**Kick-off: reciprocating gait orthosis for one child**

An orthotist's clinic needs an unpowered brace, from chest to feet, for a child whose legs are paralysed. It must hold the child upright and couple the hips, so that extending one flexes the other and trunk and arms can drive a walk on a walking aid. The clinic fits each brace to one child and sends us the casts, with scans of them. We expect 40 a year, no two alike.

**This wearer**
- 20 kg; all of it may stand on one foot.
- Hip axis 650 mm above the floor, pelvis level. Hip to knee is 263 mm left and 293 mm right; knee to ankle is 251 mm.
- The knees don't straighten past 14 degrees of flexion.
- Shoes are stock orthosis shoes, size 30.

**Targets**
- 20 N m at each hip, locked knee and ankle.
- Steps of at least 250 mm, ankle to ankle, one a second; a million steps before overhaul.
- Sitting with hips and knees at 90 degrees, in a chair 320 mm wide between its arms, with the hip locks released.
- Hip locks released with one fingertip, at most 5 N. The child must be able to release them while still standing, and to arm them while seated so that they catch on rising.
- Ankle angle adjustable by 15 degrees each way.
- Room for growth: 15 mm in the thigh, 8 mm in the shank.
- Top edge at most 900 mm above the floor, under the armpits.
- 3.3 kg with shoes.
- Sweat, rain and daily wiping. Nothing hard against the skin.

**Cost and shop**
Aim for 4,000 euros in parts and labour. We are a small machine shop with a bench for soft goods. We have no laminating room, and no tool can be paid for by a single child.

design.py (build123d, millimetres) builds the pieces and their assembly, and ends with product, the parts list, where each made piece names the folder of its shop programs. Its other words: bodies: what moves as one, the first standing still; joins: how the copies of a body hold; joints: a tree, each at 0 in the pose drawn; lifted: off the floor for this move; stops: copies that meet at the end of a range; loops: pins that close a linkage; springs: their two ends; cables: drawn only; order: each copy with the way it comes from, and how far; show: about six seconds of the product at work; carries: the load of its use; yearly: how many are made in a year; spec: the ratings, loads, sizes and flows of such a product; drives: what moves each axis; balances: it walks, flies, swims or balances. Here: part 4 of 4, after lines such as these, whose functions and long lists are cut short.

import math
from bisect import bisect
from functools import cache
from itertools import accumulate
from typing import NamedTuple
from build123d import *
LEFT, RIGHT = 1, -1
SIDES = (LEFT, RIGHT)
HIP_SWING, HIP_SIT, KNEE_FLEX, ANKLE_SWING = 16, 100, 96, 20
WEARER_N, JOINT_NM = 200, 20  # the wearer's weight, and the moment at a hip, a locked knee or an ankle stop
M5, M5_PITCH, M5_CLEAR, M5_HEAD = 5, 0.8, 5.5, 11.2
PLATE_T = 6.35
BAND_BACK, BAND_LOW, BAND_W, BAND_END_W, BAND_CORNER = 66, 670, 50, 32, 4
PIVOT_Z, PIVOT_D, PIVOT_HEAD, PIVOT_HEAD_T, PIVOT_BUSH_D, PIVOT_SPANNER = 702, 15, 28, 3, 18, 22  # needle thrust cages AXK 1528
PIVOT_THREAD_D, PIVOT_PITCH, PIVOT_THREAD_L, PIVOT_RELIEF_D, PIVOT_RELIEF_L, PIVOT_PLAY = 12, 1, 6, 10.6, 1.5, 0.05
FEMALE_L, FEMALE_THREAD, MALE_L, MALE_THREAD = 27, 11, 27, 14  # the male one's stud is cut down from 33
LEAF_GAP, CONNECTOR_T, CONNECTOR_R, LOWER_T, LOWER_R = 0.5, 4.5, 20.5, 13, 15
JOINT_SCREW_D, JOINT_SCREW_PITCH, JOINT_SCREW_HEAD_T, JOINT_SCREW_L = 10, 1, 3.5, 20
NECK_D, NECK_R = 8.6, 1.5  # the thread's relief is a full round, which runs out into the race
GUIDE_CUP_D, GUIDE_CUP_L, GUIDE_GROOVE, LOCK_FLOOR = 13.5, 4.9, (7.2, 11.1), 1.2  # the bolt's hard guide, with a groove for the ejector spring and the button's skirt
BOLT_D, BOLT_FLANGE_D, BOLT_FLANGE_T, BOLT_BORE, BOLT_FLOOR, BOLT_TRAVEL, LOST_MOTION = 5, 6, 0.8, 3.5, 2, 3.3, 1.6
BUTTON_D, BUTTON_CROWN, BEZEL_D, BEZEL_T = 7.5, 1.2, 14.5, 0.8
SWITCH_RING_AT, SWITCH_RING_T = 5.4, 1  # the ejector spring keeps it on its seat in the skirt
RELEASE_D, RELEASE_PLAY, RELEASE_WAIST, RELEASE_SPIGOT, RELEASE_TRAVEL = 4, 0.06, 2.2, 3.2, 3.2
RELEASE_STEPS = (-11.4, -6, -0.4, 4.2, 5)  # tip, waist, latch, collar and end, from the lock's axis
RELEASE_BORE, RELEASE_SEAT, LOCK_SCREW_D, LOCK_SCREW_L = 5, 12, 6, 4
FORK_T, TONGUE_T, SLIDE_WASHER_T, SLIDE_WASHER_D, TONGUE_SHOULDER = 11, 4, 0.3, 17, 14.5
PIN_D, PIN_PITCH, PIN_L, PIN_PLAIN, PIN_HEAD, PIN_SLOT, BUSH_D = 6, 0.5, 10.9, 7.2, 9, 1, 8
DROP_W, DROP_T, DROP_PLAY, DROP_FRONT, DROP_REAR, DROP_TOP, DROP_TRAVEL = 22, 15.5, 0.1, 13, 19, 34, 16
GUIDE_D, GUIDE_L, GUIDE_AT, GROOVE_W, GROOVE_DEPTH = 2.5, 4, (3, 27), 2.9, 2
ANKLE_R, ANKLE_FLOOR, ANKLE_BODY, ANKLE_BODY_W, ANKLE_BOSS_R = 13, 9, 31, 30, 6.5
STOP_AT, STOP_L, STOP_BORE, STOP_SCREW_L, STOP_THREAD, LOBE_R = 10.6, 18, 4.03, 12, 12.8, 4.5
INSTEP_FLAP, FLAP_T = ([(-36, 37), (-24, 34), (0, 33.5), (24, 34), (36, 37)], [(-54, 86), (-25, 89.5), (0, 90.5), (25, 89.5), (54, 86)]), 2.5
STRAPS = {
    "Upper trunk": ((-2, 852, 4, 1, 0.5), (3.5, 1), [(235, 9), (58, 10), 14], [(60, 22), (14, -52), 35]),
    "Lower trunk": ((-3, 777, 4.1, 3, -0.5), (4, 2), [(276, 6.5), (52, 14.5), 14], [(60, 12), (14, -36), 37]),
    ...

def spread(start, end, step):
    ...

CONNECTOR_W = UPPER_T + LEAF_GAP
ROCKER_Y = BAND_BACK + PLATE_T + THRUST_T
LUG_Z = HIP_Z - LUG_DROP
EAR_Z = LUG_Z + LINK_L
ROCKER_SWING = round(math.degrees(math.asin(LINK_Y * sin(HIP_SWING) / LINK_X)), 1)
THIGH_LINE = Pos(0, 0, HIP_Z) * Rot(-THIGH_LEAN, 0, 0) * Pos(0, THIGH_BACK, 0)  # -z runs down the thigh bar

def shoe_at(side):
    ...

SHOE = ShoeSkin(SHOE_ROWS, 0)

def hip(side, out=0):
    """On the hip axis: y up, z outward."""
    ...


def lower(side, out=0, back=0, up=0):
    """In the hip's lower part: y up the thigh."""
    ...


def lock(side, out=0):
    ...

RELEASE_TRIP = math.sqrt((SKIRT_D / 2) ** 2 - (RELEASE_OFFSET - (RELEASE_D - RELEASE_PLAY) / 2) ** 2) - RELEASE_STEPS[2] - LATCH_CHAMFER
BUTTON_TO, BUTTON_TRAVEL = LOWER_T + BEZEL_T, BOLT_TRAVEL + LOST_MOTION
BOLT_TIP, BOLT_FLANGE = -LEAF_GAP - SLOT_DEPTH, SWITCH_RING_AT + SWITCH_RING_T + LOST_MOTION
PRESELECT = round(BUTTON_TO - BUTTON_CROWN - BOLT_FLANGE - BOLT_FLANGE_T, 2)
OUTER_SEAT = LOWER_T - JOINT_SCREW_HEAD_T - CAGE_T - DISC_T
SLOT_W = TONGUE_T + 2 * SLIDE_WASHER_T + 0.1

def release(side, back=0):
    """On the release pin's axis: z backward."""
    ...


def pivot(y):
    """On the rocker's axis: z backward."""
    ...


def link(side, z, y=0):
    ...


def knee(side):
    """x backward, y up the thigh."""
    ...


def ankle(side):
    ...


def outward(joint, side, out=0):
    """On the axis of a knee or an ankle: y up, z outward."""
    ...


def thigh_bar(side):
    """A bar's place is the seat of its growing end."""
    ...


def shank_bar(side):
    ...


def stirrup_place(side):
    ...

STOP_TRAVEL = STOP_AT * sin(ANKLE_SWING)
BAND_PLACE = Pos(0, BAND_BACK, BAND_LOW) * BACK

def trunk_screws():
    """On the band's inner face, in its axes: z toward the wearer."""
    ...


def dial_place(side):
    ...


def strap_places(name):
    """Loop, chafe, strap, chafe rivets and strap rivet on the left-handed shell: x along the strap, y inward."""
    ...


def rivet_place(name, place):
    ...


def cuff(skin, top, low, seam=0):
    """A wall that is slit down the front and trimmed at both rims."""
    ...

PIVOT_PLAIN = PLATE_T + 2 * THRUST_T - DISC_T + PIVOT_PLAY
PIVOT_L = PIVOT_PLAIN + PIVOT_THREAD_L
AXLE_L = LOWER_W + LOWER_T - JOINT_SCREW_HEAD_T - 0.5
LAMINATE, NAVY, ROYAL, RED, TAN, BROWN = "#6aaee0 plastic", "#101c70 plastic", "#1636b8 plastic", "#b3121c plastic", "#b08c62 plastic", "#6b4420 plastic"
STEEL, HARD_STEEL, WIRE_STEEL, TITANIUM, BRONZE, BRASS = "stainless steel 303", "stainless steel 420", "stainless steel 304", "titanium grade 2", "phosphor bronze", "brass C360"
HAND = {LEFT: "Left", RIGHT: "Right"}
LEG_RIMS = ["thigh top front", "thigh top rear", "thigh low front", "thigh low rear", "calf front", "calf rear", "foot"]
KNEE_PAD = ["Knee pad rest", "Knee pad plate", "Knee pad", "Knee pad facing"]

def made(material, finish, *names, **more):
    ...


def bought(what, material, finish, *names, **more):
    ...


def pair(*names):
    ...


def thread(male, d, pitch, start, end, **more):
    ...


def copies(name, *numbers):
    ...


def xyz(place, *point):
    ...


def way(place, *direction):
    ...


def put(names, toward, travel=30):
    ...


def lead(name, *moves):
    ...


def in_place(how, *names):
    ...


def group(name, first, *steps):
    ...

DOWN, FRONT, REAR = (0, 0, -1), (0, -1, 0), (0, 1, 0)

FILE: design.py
class Leg:
    """The copies, joints and steps of one side."""

    def __init__(self, side):
        self.side, self.n, self.hand, self.name = side, 1 + (side == RIGHT), HAND[side], HAND[side].lower()
        self.out, self.inward = (side, 0, 0), (-side, 0, 0)

    def own(self, *names):
        return [f"{self.hand} {name}-1" for name in names]

    def one(self, *names, row=0):
        """row counts the pairs: hip before knee, knee before ankle, thigh before shank, inner before outer."""
        return [f"{name}-{self.n + 2 * row}" for name in names]

    def two(self, name, row=0):
        return copies(name, 2 * (self.n + 2 * row) - 1, 2 * (self.n + 2 * row))

    def bodies(self):
        own, one, two = self.own, self.one, self.two
        bodies = {
            "link": one("Male rod end", "Female rod end", "Jam nut"),
            "connector": own("connector plate") + one("Connector ring", "Flexion damper", "Female rod end ball", "Link screw"),
            "thigh": own("hip lower part", "thigh bar", "knee fork", "thigh shell", "thigh screw cover", "thigh tongue", *[f"{rim} binding" for rim in LEG_RIMS[:4]]) + fitting(f"{self.hand} thigh") + one("Hip thrust washer", row=1) + one("Joint cap", row=2)
            + one("Lower ring", "Sitting stop pin", "Extension damper", "Damper adjuster", "Bolt guide", "Closing screw", "Ejector spring", "Release spring", "Shell screw", "Pivot screw", *KNEE_PAD)
            + two("Thigh bar screw") + two("Thigh growth screw"),
            "release button": one("Release button"),
            "lock button": one("Lock button", "Switching ring", "Return spring"),
            "lock bolt": one("Lock bolt"),
            "drop ring": one("Drop ring") + two("Guide pin"),
            "shank": own("knee tongue", "ankle tongue", "shank shell", "shank screw cover", "calf tongue", "calf front binding", "calf rear binding") + fitting(f"{self.hand} calf") + one("Shank bar", "Pivot bush") + one("Pivot bush", "Shell screw", row=1)
            + two("Sliding washer") + two("Sliding washer", 1) + two("Shank bar screw") + two("Shank growth screw"),
            "foot": own("foot shell", "foot tongue", "foot binding", "inner ankle pad", "footbed", "sole lift", "outsole") + self.shoe() + one("Lace dial", "Ankle fork", "Ankle cap", "Outer ankle pad", "Stirrup")
            + one("Pivot screw", row=1) + two("Stirrup screw") + two("Floor screw"),
            **{f"{end} stop": [screw, pin] for end, screw, pin in zip(("front", "rear"), two("Stop screw"), two("Ankle stop pin"))}}
        return {f"{self.name} {body}": members for body, members in bodies.items()}

    def shoe(self):
        return self.own("shoe", "instep flap", "heel pad", "toe bumper", "midsole")

    def joins(self):
        own, one, two = self.own, self.one, self.two
        pressed = [one("Hip bush", "Hip upper part"), one("Walking stop pin", "Hip upper part"), one("Connector ring") + own("connector plate"),
                   *[one(name) + own("hip lower part") for name in ("Lower ring", "Sitting stop pin", "Bolt guide")], *[[pin, *one("Drop ring")] for pin in two("Guide pin")],
                   one("Pivot bush") + own("knee tongue"), one("Pivot bush", row=1) + own("ankle tongue"), *[[pin, "Pelvic band-1"] for pin in two("Band dowel")]]
        # Caps, covers, liners, pads and footbeds are stuck on with tape, and peel off for the screws under them
        glued = [*[[pad, "Trunk shell-1"] for pad in own("liner", "rub pad")],
                 one("Pivot screw") + own("knee fork"), one("Pivot screw", row=1) + one("Ankle fork"),  # threadlocker
                 one("Ear lining") + ["Rocker-1"], one("Flexion damper") + own("connector plate"), one("Extension damper", "Damper adjuster"),
                 one("Joint cap", "Joint screw"), one("Joint cap", row=1) + one("Hip upper part"), one("Joint cap", row=2) + own("knee fork"), one("Ankle cap", "Ankle fork"),
                 one("Knee pad plate") + own("thigh shell"), *[one(*layers) for layers in zip(KNEE_PAD, KNEE_PAD[1:])], one("Outer ankle pad", "Ankle fork"), own("inner ankle pad", "foot shell"),
                 own("thigh screw cover", "thigh shell"), own("shank screw cover", "shank shell"),
                 own("thigh tongue", "thigh shell"), own("calf tongue", "shank shell"), own("foot tongue", "foot shell"), own("footbed", "foot shell"), own("sole lift", "midsole"), own("outsole", "sole lift"),
                 *[own(f"{rim} binding", rim.split()[0].replace("calf", "shank") + " shell") for rim in LEG_RIMS]]
        return [[*both, "press"] for both in pressed] + [[*both, "glue"] for both in glued]

    def joints(self):
        s, own, one, two, name = self.side, self.own, self.one, self.two, self.name
        released = {f"{name} hip release": RELEASE_TRAVEL}
        unlocked = {**released, f"{name} hip lock": BUTTON_TRAVEL}
        back_out = math.ceil(STOP_TRAVEL / M5_PITCH * 360)

        def joint(what, kind, on, moves, place, axis, span, **more):
            return {"name": f"{name} {what}", "type": kind, "on": on if on in ("trunk", "rocker") else f"{name} {on}", "moves": f"{name} {moves}", "at": xyz(place), "axis": list(axis), "range": span, **more}

        # "lifted": in walking, the wearer lifts only the free leg, and in sitting the seat takes the weight
        return [
            joint("hip", "hinge", "trunk", "connector", hip(s, CONNECTOR_W + CONNECTOR_T / 2), (-1, 0, 0), [-HIP_SWING, HIP_SWING], holds_by="load", lifted=True),
            joint("link", "ball", "rocker", "link", link(s, EAR_Z), REAR, [-10, 10]),
            joint("hip sitting", "hinge", "connector", "thigh", lower(s, OUTER_SEAT / 2), (-1, 0, 0), [0, HIP_SIT], after=unlocked, holds_by=one("Lock bolt") + own("connector plate"), lifted=True),
            joint("hip release", "slide", "thigh", "release button", release(s), way(release(s), 0, 0, 1), [0, RELEASE_TRAVEL]),
            # While the lock button is out, its skirt keeps the release button at its trip
            joint("hip lock", "slide", "thigh", "lock button", lock(s, LOWER_T - 3), self.out, [0, BUTTON_TRAVEL], after=released, holds_by=one("Release button", "Lock button")),
            joint("hip preselect", "slide", "lock button", "lock bolt", lock(s, BOLT_FLANGE), self.out, [-LOST_MOTION, PRESELECT], after=unlocked),
            joint("knee lock", "slide", "thigh", "drop ring", knee(s) * Pos(0, GUIDE_AT[1]), way(knee(s), 0, 1, 0), [0, DROP_TRAVEL], holds_by="hand"),
            joint("knee", "hinge", "thigh", "shank", knee(s), (1, 0, 0), [0, KNEE_FLEX], after={f"{name} knee lock": DROP_TRAVEL}, holds_by=one("Drop ring") + own("knee tongue"), lifted=True),
            joint("ankle", "hinge", "shank", "foot", ankle(s), (-1, 0, 0), [-ANKLE_SWING, ANKLE_SWING], after={f"{name} front stop": back_out, f"{name} rear stop": back_out},
                  holds_by=two("Ankle stop pin")[:1] + own("ankle tongue"), lifted=True),
            # To set the ankle, one stop backs out and the other follows the tongue in by as much; only the way out is listed
            *[joint(f"{end} stop", "screw", "foot", f"{end} stop", ankle(s) * Pos(x * STOP_AT, -ANKLE_BODY + 4), way(ankle(s), 0, -1, 0), [0, back_out], pitch=M5_PITCH) for end, x in (("front", -1), ("rear", 1))]]

    def stops(self):
        own, one, two = self.own, self.one, self.two
        stops = [*[("hip", at, one("Walking stop pin") + own("connector plate")) for at in (-HIP_SWING, HIP_SWING)],
                 ("hip sitting", 0, one("Extension damper") + own("connector plate")), ("hip sitting", HIP_SIT, one("Sitting stop pin", "Flexion damper")),
                 ("hip release", 0, one("Release button") + own("hip lower part")), ("hip release", RELEASE_TRAVEL, one("Release button", "Closing screw")),
                 ("hip lock", 0, one("Lock bolt") + own("connector plate")), ("hip lock", BUTTON_TRAVEL, one("Lock button") + own("hip lower part")),
                 ("hip preselect", -LOST_MOTION, one("Lock bolt", "Switching ring")), ("hip preselect", PRESELECT, one("Lock bolt", "Lock button")),
                 *[("knee lock", at, two("Guide pin")[:1] + own("knee fork")) for at in (0, DROP_TRAVEL)], *[("knee", at, own("knee tongue", "knee fork")) for at in (0, KNEE_FLEX)],
                 *[("ankle", at, [pin, *own("ankle tongue")]) for at, pin in zip((ANKLE_SWING, -ANKLE_SWING), two("Ankle stop pin"))]]
        return [{"joint": f"{self.name} {joint}", "at": at, "between": between} for joint, at, between in stops]

    def springs(self):
        s, name = self.side, self.name
        seats = [("Ejector spring", ("thigh", lock(s, LOCK_FLOOR)), ("lock button", lock(s, SWITCH_RING_AT))),
                 ("Return spring", ("lock bolt", lock(s, BOLT_FLOOR)), ("lock button", lock(s, BUTTON_TO - BUTTON_CROWN))),
                 ("Release spring", ("release button", release(s, RELEASE_STEPS[-1])), ("thigh", release(s, RELEASE_SEAT)))]
        return [{"copy": self.one(spring)[0], "from": [f"{name} {a[0]}", xyz(a[1])], "to": [f"{name} {b[0]}", xyz(b[1])]} for spring, a, b in seats]

    def laces(self):
        """From the dial to the guides, crosswise over the flap."""
        def spot(turn, z):
            point = SHOE.point(turn, z) + SHOE.normal(turn, z) * (FLAP_T + 1)
            return [f"{self.name} foot", xyz(shoe_at(self.side), self.side * point.X, point.Y, point.Z)]

        runs = [((25, 80), (-46, 78)), ((22, 67), (-31, 64)), ((-31, 53), (22, 45)), ((31, 55), (-22, 45)), ((-22, 39), (22, 39))]
        return [{"d": 1, "finish": "black plastic", "through": [spot(a[0] + (b[0] - a[0]) * t, a[1] + (b[1] - a[1]) * t) for t in spread(0, 1, 0.2)]} for a, b in runs]

    def hinge_steps(self, joint, row):
        """A knee or an ankle, on the bench."""
        one, two, place = self.one, self.two, outward((knee, ankle)[row], self.side)
        washers = two("Sliding washer", row)
        return [group(f"{self.name} {joint} tongue", *self.own(f"{joint} tongue"), put(one("Pivot bush", row=row), self.out), put(washers[0], self.out), put(washers[1], self.inward)),
                put(f"@{self.name} {joint} tongue", way(place, 0, 2 * row - 1, 0), 60), put(one("Pivot screw", row=row), way(place, 0, 0, 1))]

    def cuff_steps(self, cuff, rims):
        """Tongues and footbeds are flexed into their shells, and bindings are folded over the rims"""
        return [*in_place("threaded", *self.own(f"{cuff} tongue")), *in_place("wound", *self.own(*[f"{rim} binding" for rim in rims]))]

    def lower_part_steps(self):
        s, one, name, inward = self.side, self.one, self.name, self.inward
        back, up, down = way(release(s), 0, 0, 1), way(THIGH_LINE, 0, 0, 1), way(THIGH_LINE, 0, 0, -1)
        return [
            group(f"{name} lower part", *self.own("hip lower part"), put(one("Lower ring"), inward), put(one("Sitting stop pin"), inward),
                  *[put(one(piece), inward) for piece in ("Lock button", "Return spring", "Lock bolt", "Switching ring", "Ejector spring", "Bolt guide")],
                  put(one("Release button"), back, 45), put(one("Release spring"), back), put(one("Closing screw"), back),
                  put(one("Damper adjuster"), down), put(one("Extension damper"), up))]

    def foot_steps(self):
        s, own, one, two = self.side, self.own, self.one, self.two
        up, down, along_tail = way(ankle(s), 0, 1, 0), way(ankle(s), 0, -1, 0), way(stirrup_place(s), 1, 0, 0)
        return [group(f"{self.name} ankle", *one("Ankle fork"), *self.hinge_steps("ankle", 1), put(two("Ankle stop pin"), down, 60), put(two("Stop screw"), down, 60),
                      put(own("foot shell"), along_tail, 100), put(one("Stirrup"), along_tail, 80), put(two("Stirrup screw"), way(stirrup_place(s), 0, 0, 1)), put(two("Floor screw"), up, 100), *in_place("threaded", *own("footbed", "inner ankle pad"), *one("Outer ankle pad")),
                      *self.cuff_steps("foot", LEG_RIMS[6:]), put(one("Ankle cap"), self.out))]

    def leg_steps(self):
        """Both bars are screwed to the knee. Each shell is slid over its bar and screwed to it; hip and ankle then slide on at the wearer's length."""
        s, own, one, two, name, out, inward = self.side, self.own, self.one, self.two, self.name, self.out, self.inward

        def segment(limb, bar, piece, row, end):
            free, inside, outside = way(bar, -1, 0, 0), way(bar, 0, 0, 1), way(bar, 0, 0, -1)
            return [put(piece, free, 40), put(two(f"{limb} bar screw"), outside), put(own(f"{limb.lower()} shell"), free, 260), put(one("Shell screw", row=row), inside, 12),
                    put(f"@{name} {end}", free, 80), put(two(f"{limb} growth screw"), inside, 15), put(own(f"{limb.lower()} screw cover"), inside, 10)]

        return [
            *self.lower_part_steps(), *self.foot_steps(),
            group(f"{name} knee pad", *one(KNEE_PAD[0]), *[put(one(layer), inward) for layer in KNEE_PAD[1:]]),
            group(f"{name} leg", *own("knee fork"), *self.hinge_steps("knee", 0), put(one("Drop ring"), way(THIGH_LINE, 0, 0, 1), 90), put(two("Guide pin")[0], (1, 0, 0)), put(two("Guide pin")[1], (-1, 0, 0)),
                  *segment("Thigh", thigh_bar(s), own("thigh bar"), 0, "lower part"), *segment("Shank", shank_bar(s), one("Shank bar"), 1, "ankle"),
                  put(one("Joint cap", row=2), out), lead(f"@{name} knee pad", (-s * 25, 0, 0), (0, 0, 320)),
                  *self.cuff_steps("thigh", LEG_RIMS[:4]), *self.cuff_steps("calf", LEG_RIMS[4:6]), *strap_steps(f"{self.hand} thigh"), *strap_steps(f"{self.hand} calf"))]

    def upper_steps(self):
        one, two, out = self.one, self.two, self.out
        return [put(self.own("rub pad"), out), put(two("Band dowel"), out), group(f"{self.name} hip", *one("Hip upper part"), put(one("Hip bush"), self.inward), put(one("Walking stop pin"), out)),
                put(f"@{self.name} hip", out), put(two("Band screw"), out)]

    def hip_steps(self):
        own, one, name, out = self.own, self.one, self.name, self.out
        return [put(one("Hip thrust washer"), out), put(one("Hip thrust cage"), out),
                group(f"{name} plate", *own("connector plate"), put(one("Connector ring"), out), put(one("Flexion damper"), out)), put(f"@{name} plate", out),
                *self.leg_steps(), put(f"@{name} leg", out, 150), put(one("Hip thrust washer", row=1), out), put(one("Hip thrust cage", row=1), out), put(one("Joint screw"), out),
                put(one("Clamping cone"), self.inward), put(one("Cone screw"), out), put(one("Joint cap"), out), put(one("Joint cap", row=1), self.inward)]

    def link_steps(self):
        one, name = self.one, self.name
        return [{"group": f"{name} rod", "steps": [{"put": one("Male rod end", "Male rod end ball")}, put(one("Jam nut"), DOWN), put(one("Female rod end", "Female rod end ball"), DOWN)]},
                put(one("Link spacer"), FRONT), put(f"@{name} rod", FRONT), put(one("Ear screw"), FRONT)]

    def last_steps(self):
        """The shoe is bought whole, with its dial on, and is unlaced and pulled over the foot shell"""
        return [put(self.one("Link screw"), REAR), {"put": self.shoe(), "in_place": "opened"}, put(self.one("Lace dial"), way(dial_place(self.side), 0, 0, 1), 15),
                put(self.own("sole lift"), DOWN, 20), put(self.own("outsole"), DOWN, 20)]


def fitting(name):
    """A strap with its hook tape, its loop, its chafe, its rivet and the chafe's rivets. Undone, it lets the shell spring open at its slit; neither is a joint here"""
    n = list(STRAPS).index(name) + 1
    chafe = [f"Calf chafe-{n - 4}", *copies("Chafe rivet", 2 * n - 5, 2 * n - 4)] if "calf" in name else [f"Chafe-{n}", f"Chafe rivet-{n}"]
    return [f"{name} strap-1", f"{name} hook tape-1", f"Strap loop-{n}", f"Strap rivet-{n}", *chafe]


def strap_joins(name):
    strap, hook, _, rivet, chafe, *chafe_rivets = fitting(name)
    shell = "Trunk shell-1" if "trunk" in name else f"{name.replace('calf', 'shank')} shell-1"
    return [[hook, strap, "sew"], *[[pin, layer, "stake"] for pin, web in ((rivet, strap), *[(pin, chafe) for pin in chafe_rivets]) for layer in (web, shell)]]


def strap_steps(name):
    strap, hook, loop, rivet, chafe, *chafe_rivets = fitting(name)
    _, _, _, chafe_places, rivet_at = strap_places(name)
    outward_ = way(rivet_place(name, chafe_places[0]), 0, 0, 1)
    return [group(f"{name} chafe", loop, *in_place("threaded", chafe)), put(f"@{name} chafe", outward_, 15), put(chafe_rivets, outward_, 15),
            group(f"{name} closure", hook, *in_place("threaded", strap)), *in_place("threaded", f"@{name} closure"), put(rivet, way(rivet_place(name, rivet_at), 0, 0, 1), 8)]


def step(amount):
    return {"move": {"left hip": amount}, "seconds": 0.7}


LEGS = [Leg(side) for side in SIDES]
INNER_CHEEK = [thread(False, PIN_D, PIN_PITCH, (0, 0, -SLOT_W / 2), (0, 0, -FORK_T / 2))]


def both(moves, seconds):
    return {"move": {f"{leg.name} {joint}": value for leg in LEGS for joint, value in moves.items()}, "seconds": seconds}


product = {
    "name": "Reciprocating gait orthosis for a child, with single-axis hip joints",
    "yearly": 40,
    "balances": True,  # it is the wearer who balances it, on a walking aid
    "drives": [],  # it has no motor: the wearer drives one hip, and the rocker drives the other
    "pieces": {
        **made("PA12", LAMINATE, "Trunk shell", "Band cover", *pair("thigh shell", "shank shell", "foot shell", "thigh screw cover", "shank screw cover")),
        **made("felt", NAVY, "Back liner", *pair("liner", "rub pad")),
        **made("leather", NAVY, "Trunk tongue"),
        **made("leather", NAVY, *pair("thigh tongue", "calf tongue", "foot tongue"), inside=TAN),
        **made("fabric", NAVY, "Rocker cover", "Ear lining"),
        **made("foam", NAVY, "Rocker pad", "Knee pad"),
        **made("leather", TAN, "Knee pad facing"),
        **made("aluminium 5052-H32", "#101c70 paint", "Knee pad plate"),
        **made("ABS", "black plastic", "Knee pad rest"),
        **made("foam", TAN, *pair("footbed")),
        **made("foam", BROWN, "Outer ankle pad"),
        **made("felt", BROWN, *pair("inner ankle pad")),
        **made("foam", "black plastic", *pair("sole lift")),
        **made("rubber", "black rubber", *pair("outsole")),
        **made("fabric", RED, *[f"{name} {tape}" for tape in ("strap", "hook tape") for name in STRAPS], "Chafe", "Calf chafe"),  # the straps are loop tape
        **made("PET", ROYAL, "Joint cap", "Ankle cap"),
        **made("aluminium 6061-T6", "aluminium", "Pelvic band", threads=[thread(False, PIVOT_THREAD_D, PIVOT_PITCH, (0, -PLATE_T, PIVOT_Z - BAND_LOW), (0, 0, PIVOT_Z - BAND_LOW))]),
        **made("aluminium 6061-T6", "aluminium", "Rocker"),
        **made("aluminium 7075-T6", "aluminium", "Hip upper part", *pair("hip lower part")),
        **made(HARD_STEEL, "stainless steel", *pair("connector plate"), "Lock bolt", "Bolt guide"),
        **made(HARD_STEEL, "stainless steel", "Joint screw", threads=[thread(True, JOINT_SCREW_D, JOINT_SCREW_PITCH, (0, 0, -JOINT_SCREW_L), (0, 0, -2 * NECK_R))]),
        **made(HARD_STEEL, "stainless steel", "Hip bush", threads=[thread(False, JOINT_SCREW_D, JOINT_SCREW_PITCH, (0, 0, 0), (0, 0, AXLE_L))]),  # greased at assembly
        **made(HARD_STEEL, "stainless steel", "Rocker pivot", threads=[thread(True, PIVOT_THREAD_D, PIVOT_PITCH, (0, 0, -PIVOT_L), (0, 0, -PIVOT_PLAIN - PIVOT_RELIEF_L))]),
        **made(STEEL, "stainless steel", "Clamping cone", "Release button", "Switching ring"),
        **made(STEEL, "stainless steel", "Pivot screw", threads=[thread(True, PIN_D, PIN_PITCH, (0, 0, -PIN_L), (0, 0, -PIN_PLAIN))]),
        **made(TITANIUM, "titanium", *pair("knee fork"), "Ankle fork", threads=INNER_CHEEK),
        **made(TITANIUM, "titanium", "Drop ring"),
        **made(HARD_STEEL, "stainless steel", *pair("knee tongue", "ankle tongue", "thigh bar"), "Shank bar", "Stirrup"),
        **made(WIRE_STEEL, "stainless steel", "Return spring", "Release spring"),
        **made("spring steel", "blackened steel", "Ejector spring"),  # phosphated, and shut in with grease
        **made(BRONZE, "bronze", "Rocker bush", "Connector ring", "Lower ring", "Pivot bush"),
        **made(BRASS, "brass", "Lock button"),
        **bought("padded edge binding tape 20 mm, foam in knitted cloth, cut to length", "foam", ROYAL, "Chest binding", "Pelvic binding", "Window binding", *pair(*[f"{rim} binding" for rim in LEG_RIMS])),
        **{name: entry for hand in HAND.values() for part, material, finish, grams in (("shoe", "leather", "black plastic", 100), ("instep flap", "leather", "black plastic", 10), ("heel pad", "leather", "#8c8c90 plastic", 4), ("toe bumper", "rubber", "black rubber", 2),
                                                                                     ("midsole", "foam", "#77787c plastic", 14))
           for name, entry in bought("child's orthosis shoe, size 30, with dial lacing", material, finish, f"{hand} {part}", grams=grams).items()},
        **bought("child's orthosis shoe, size 30, with dial lacing", "ABS", "black plastic", "Lace dial", grams=5),
        **bought("rod end M5, male, right-hand, bore 5, 4.2 kN, stud cut to 27", "zinc steel", "zinc steel", "Male rod end", grams=8.5, threads=[thread(True, M5, 0.8, (0, 0, -MALE_L), (0, 0, MALE_THREAD - MALE_L))]),
        **bought("rod end M5, male, right-hand, bore 5, 4.2 kN, stud cut to 27", "bearing steel", "chrome", "Male rod end ball", grams=3.8),
        **bought("high-misalignment female rod end M5, right-hand, bore 5, tilt 22 degrees, 5.3 kN", "zinc steel", "zinc steel", "Female rod end", grams=13, threads=[thread(False, M5, 0.8, (0, 0, -FEMALE_L), (0, 0, FEMALE_THREAD - FEMALE_L))]),
        **bought("high-misalignment female rod end M5, right-hand, bore 5, tilt 22 degrees, 5.3 kN", "bearing steel", "chrome", "Female rod end ball", grams=6.5),
        **bought("needle roller thrust bearing cage AXK 1226, 12 x 26 x 2", "bearing steel", "steel", "Hip thrust cage", grams=3),
        **bought("thrust washer AS 1226, 12 x 26 x 1", "bearing steel", "steel", "Hip thrust washer", grams=3),
        **bought("needle roller thrust bearing cage AXK 1528, 15 x 28 x 2", "bearing steel", "steel", "Rocker thrust cage", grams=4),
        **bought("thrust washer AS 1528, 15 x 28 x 1", "bearing steel", "steel", "Rocker thrust washer", grams=3),
        **bought("laminated peel shim 15 x 28 x 1, stainless, in foils of 0.05; peeled to about 0.5", WIRE_STEEL, "stainless steel", "Rocker shim", grams=1.7),
        **bought("PTFE sliding washer 6.1 x 17 x 0.3", "PTFE", "white plastic", "Sliding washer"),
        **bought("polyurethane buffer plug 4 x 3, 90 Shore A", "TPU", "black rubber", "Flexion damper"),
        **bought("polyurethane buffer plug 4 x 5, 90 Shore A", "TPU", "black rubber", "Extension damper"),
        **bought("welded strap loop for 38 mm webbing, hard-drawn stainless wire 3", WIRE_STEEL, "stainless steel", "Strap loop", grams=5.6),
        **bought("single-cap rivet, cap 9, flat foot 8 x 0.6, nickel-plated brass", "brass", "nickel", "Chafe rivet", "Strap rivet", set=True, grams=0.6),
        **bought("hardened dowel pin 4 m6 x 12, martensitic stainless, ISO 8734", HARD_STEEL, "stainless steel", "Walking stop pin", "Band dowel", grams=1.2),
        **bought("hardened dowel pin 4 m6 x 10, martensitic stainless, ISO 8734", HARD_STEEL, "stainless steel", "Sitting stop pin", grams=1),
        **bought("hardened dowel pin 4 m6 x 18, martensitic stainless, ISO 8734", HARD_STEEL, "stainless steel", "Ankle stop pin", grams=1.8),  # greased at assembly
        # Link and ear screws are A4-80 and tightened to 4.5 N m, stop screws A4-21H with a nylon locking patch, and the others A4-80; every screw and nut goes in with threadlocker, which only the pivot screws list
        **{name: {"bought": size, "finish": "stainless steel"} for name, size in {"Link screw": "ISO4762 M5x20", "Ear screw": "ISO4762 M5x16", "Stop screw": "ISO4026 M5x12"}.items()},
        **{name: {"bought": size, "finish": "stainless steel"} for name, size in {
            "Band screw": "ISO10642 M5x12", "Thigh bar screw": "ISO10642 M4x10", "Shank bar screw": "ISO10642 M4x8", "Thigh growth screw": "ISO7380 M4x12", "Shank growth screw": "ISO7380 M4x8",
            "Trunk screw": "ISO10642 M4x8", "Shell screw": "ISO10642 M4x8", "Stirrup screw": "ISO10642 M4x8", "Floor screw": "ISO10642 M4x6", "Cone screw": "ISO10642 M3x25", "Link spacer": "ISO7089 M5",
            "Damper adjuster": "ISO4026 M5x6", "Closing screw": "ISO4026 M6x4", "Jam nut": "ISO4035 M5", "Guide pin": "ISO2338 2.5x4"}.items()}},
    "bodies": {
        "trunk": ["Trunk shell-1"],
        "rocker": ["Rocker-1", "Rocker pad-1", "Rocker cover-1", "Rocker bush-1", "Rocker shim-1", *copies("Rocker thrust washer", 2, 3),
                   *[copy for leg in LEGS for copy in leg.one("Ear lining", "Link spacer", "Male rod end ball", "Ear screw")]],
        **{name: members for leg in LEGS for name, members in leg.bodies().items()}},
    "joins": [
        *[[f"{name}-1", "Trunk shell-1", "glue"] for name in ("Pelvic band", "Back liner", "Chest binding", "Pelvic binding", "Window binding")],
        ["Band cover-1", "Pelvic band-1", "glue"], ["Trunk tongue-1", "Left liner-1", "sew"], ["Rocker bush-1", "Rocker-1", "press"], ["Rocker pad-1", "Rocker-1", "glue"], ["Rocker cover-1", "Rocker pad-1", "glue"],
        *[join for name in STRAPS for join in strap_joins(name)],
        *[join for leg in LEGS for join in leg.joins()]],
    "joints": [{"name": "rocker", "type": "hinge", "on": "trunk", "moves": "rocker", "at": xyz(pivot(ROCKER_Y + PLATE_T / 2)), "axis": list(REAR), "range": [-ROCKER_SWING, ROCKER_SWING], "lifted": True},
               *[joint for leg in LEGS for joint in leg.joints()]],
    "stops": [stop for leg in LEGS for stop in leg.stops()],
    "loops": [{"type": "ball", "between": [f"{leg.name} link", f"{leg.name} connector"], "at": xyz(link(leg.side, LUG_Z)), "axis": list(REAR)} for leg in LEGS],
    "springs": [spring for leg in LEGS for spring in leg.springs()],
    "cables": [lace for leg in LEGS for lace in leg.laces()],  # the shoes' laces; there is nothing electric
    "order": [
        {"put": ["Trunk shell-1"]}, put("Pelvic band-1", REAR, 100), *[put(f"Trunk screw-{n + 1}", way(BAND_PLACE * place, 0, 0, 1)) for n, place in enumerate(trunk_screws())],
        *[s for leg in LEGS for s in leg.upper_steps()], put("Band cover-1", REAR, 100),
        *[s for leg in LEGS for s in leg.hip_steps()],
        put("Rocker thrust washer-1", REAR), put("Rocker thrust cage-1", REAR), put("Rocker thrust washer-2", REAR),
        group("rocker", "Rocker-1", put("Rocker bush-1", REAR), put(copies("Ear lining", 1, 2), FRONT), *[s for leg in LEGS for s in leg.link_steps()]), put("@rocker", REAR, 80),
        put("Rocker shim-1", REAR), put("Rocker thrust washer-3", REAR), put("Rocker thrust cage-2", REAR), put("Rocker pivot-1", REAR, 40),
        put("Rocker pad-1", REAR, 50), put("Rocker cover-1", REAR, 50), *strap_steps("Upper trunk"), *strap_steps("Lower trunk"),
        lead("Back liner-1", (0, -60, 0), (0, 0, 340)), *[lead(*leg.own("liner"), (-leg.side * 45, 10, 0), (0, 0, 340)) for leg in LEGS], lead("Trunk tongue-1", (0, 30, 0), (0, 0, 200)),
        *in_place("wound", "Chest binding-1", "Pelvic binding-1", "Window binding-1"),
        *[s for leg in LEGS for s in leg.last_steps()]],
    "show": [step(HIP_SWING - 1), step(1 - HIP_SWING), step(HIP_SWING - 1), step(0), both({"hip release": RELEASE_TRAVEL, "knee lock": DROP_TRAVEL}, 0.3), both({"hip lock": BUTTON_TRAVEL, "hip preselect": -LOST_MOTION}, 0.2),
             both({"hip release": round(RELEASE_TRIP + 0.01, 2)}, 0.1), both({"hip sitting": 85, "knee": 80}, 1.4), both({"hip sitting": 0, "knee": 0}, 1.4), both({"hip lock": 0, "hip preselect": 0, "knee lock": 0}, 0.2), both({"hip release": 0}, 0.2)],
    "carries": [{"on": ["Left footbed-1", "Right footbed-1"], "newtons": WEARER_N}],
    "spec": {"grams": 3300, "size": [None, None, 900],
             "loads": [{"joint": f"left {joint}", "newton_metres": JOINT_NM} for joint in ("hip", "knee", "ankle")]},
}
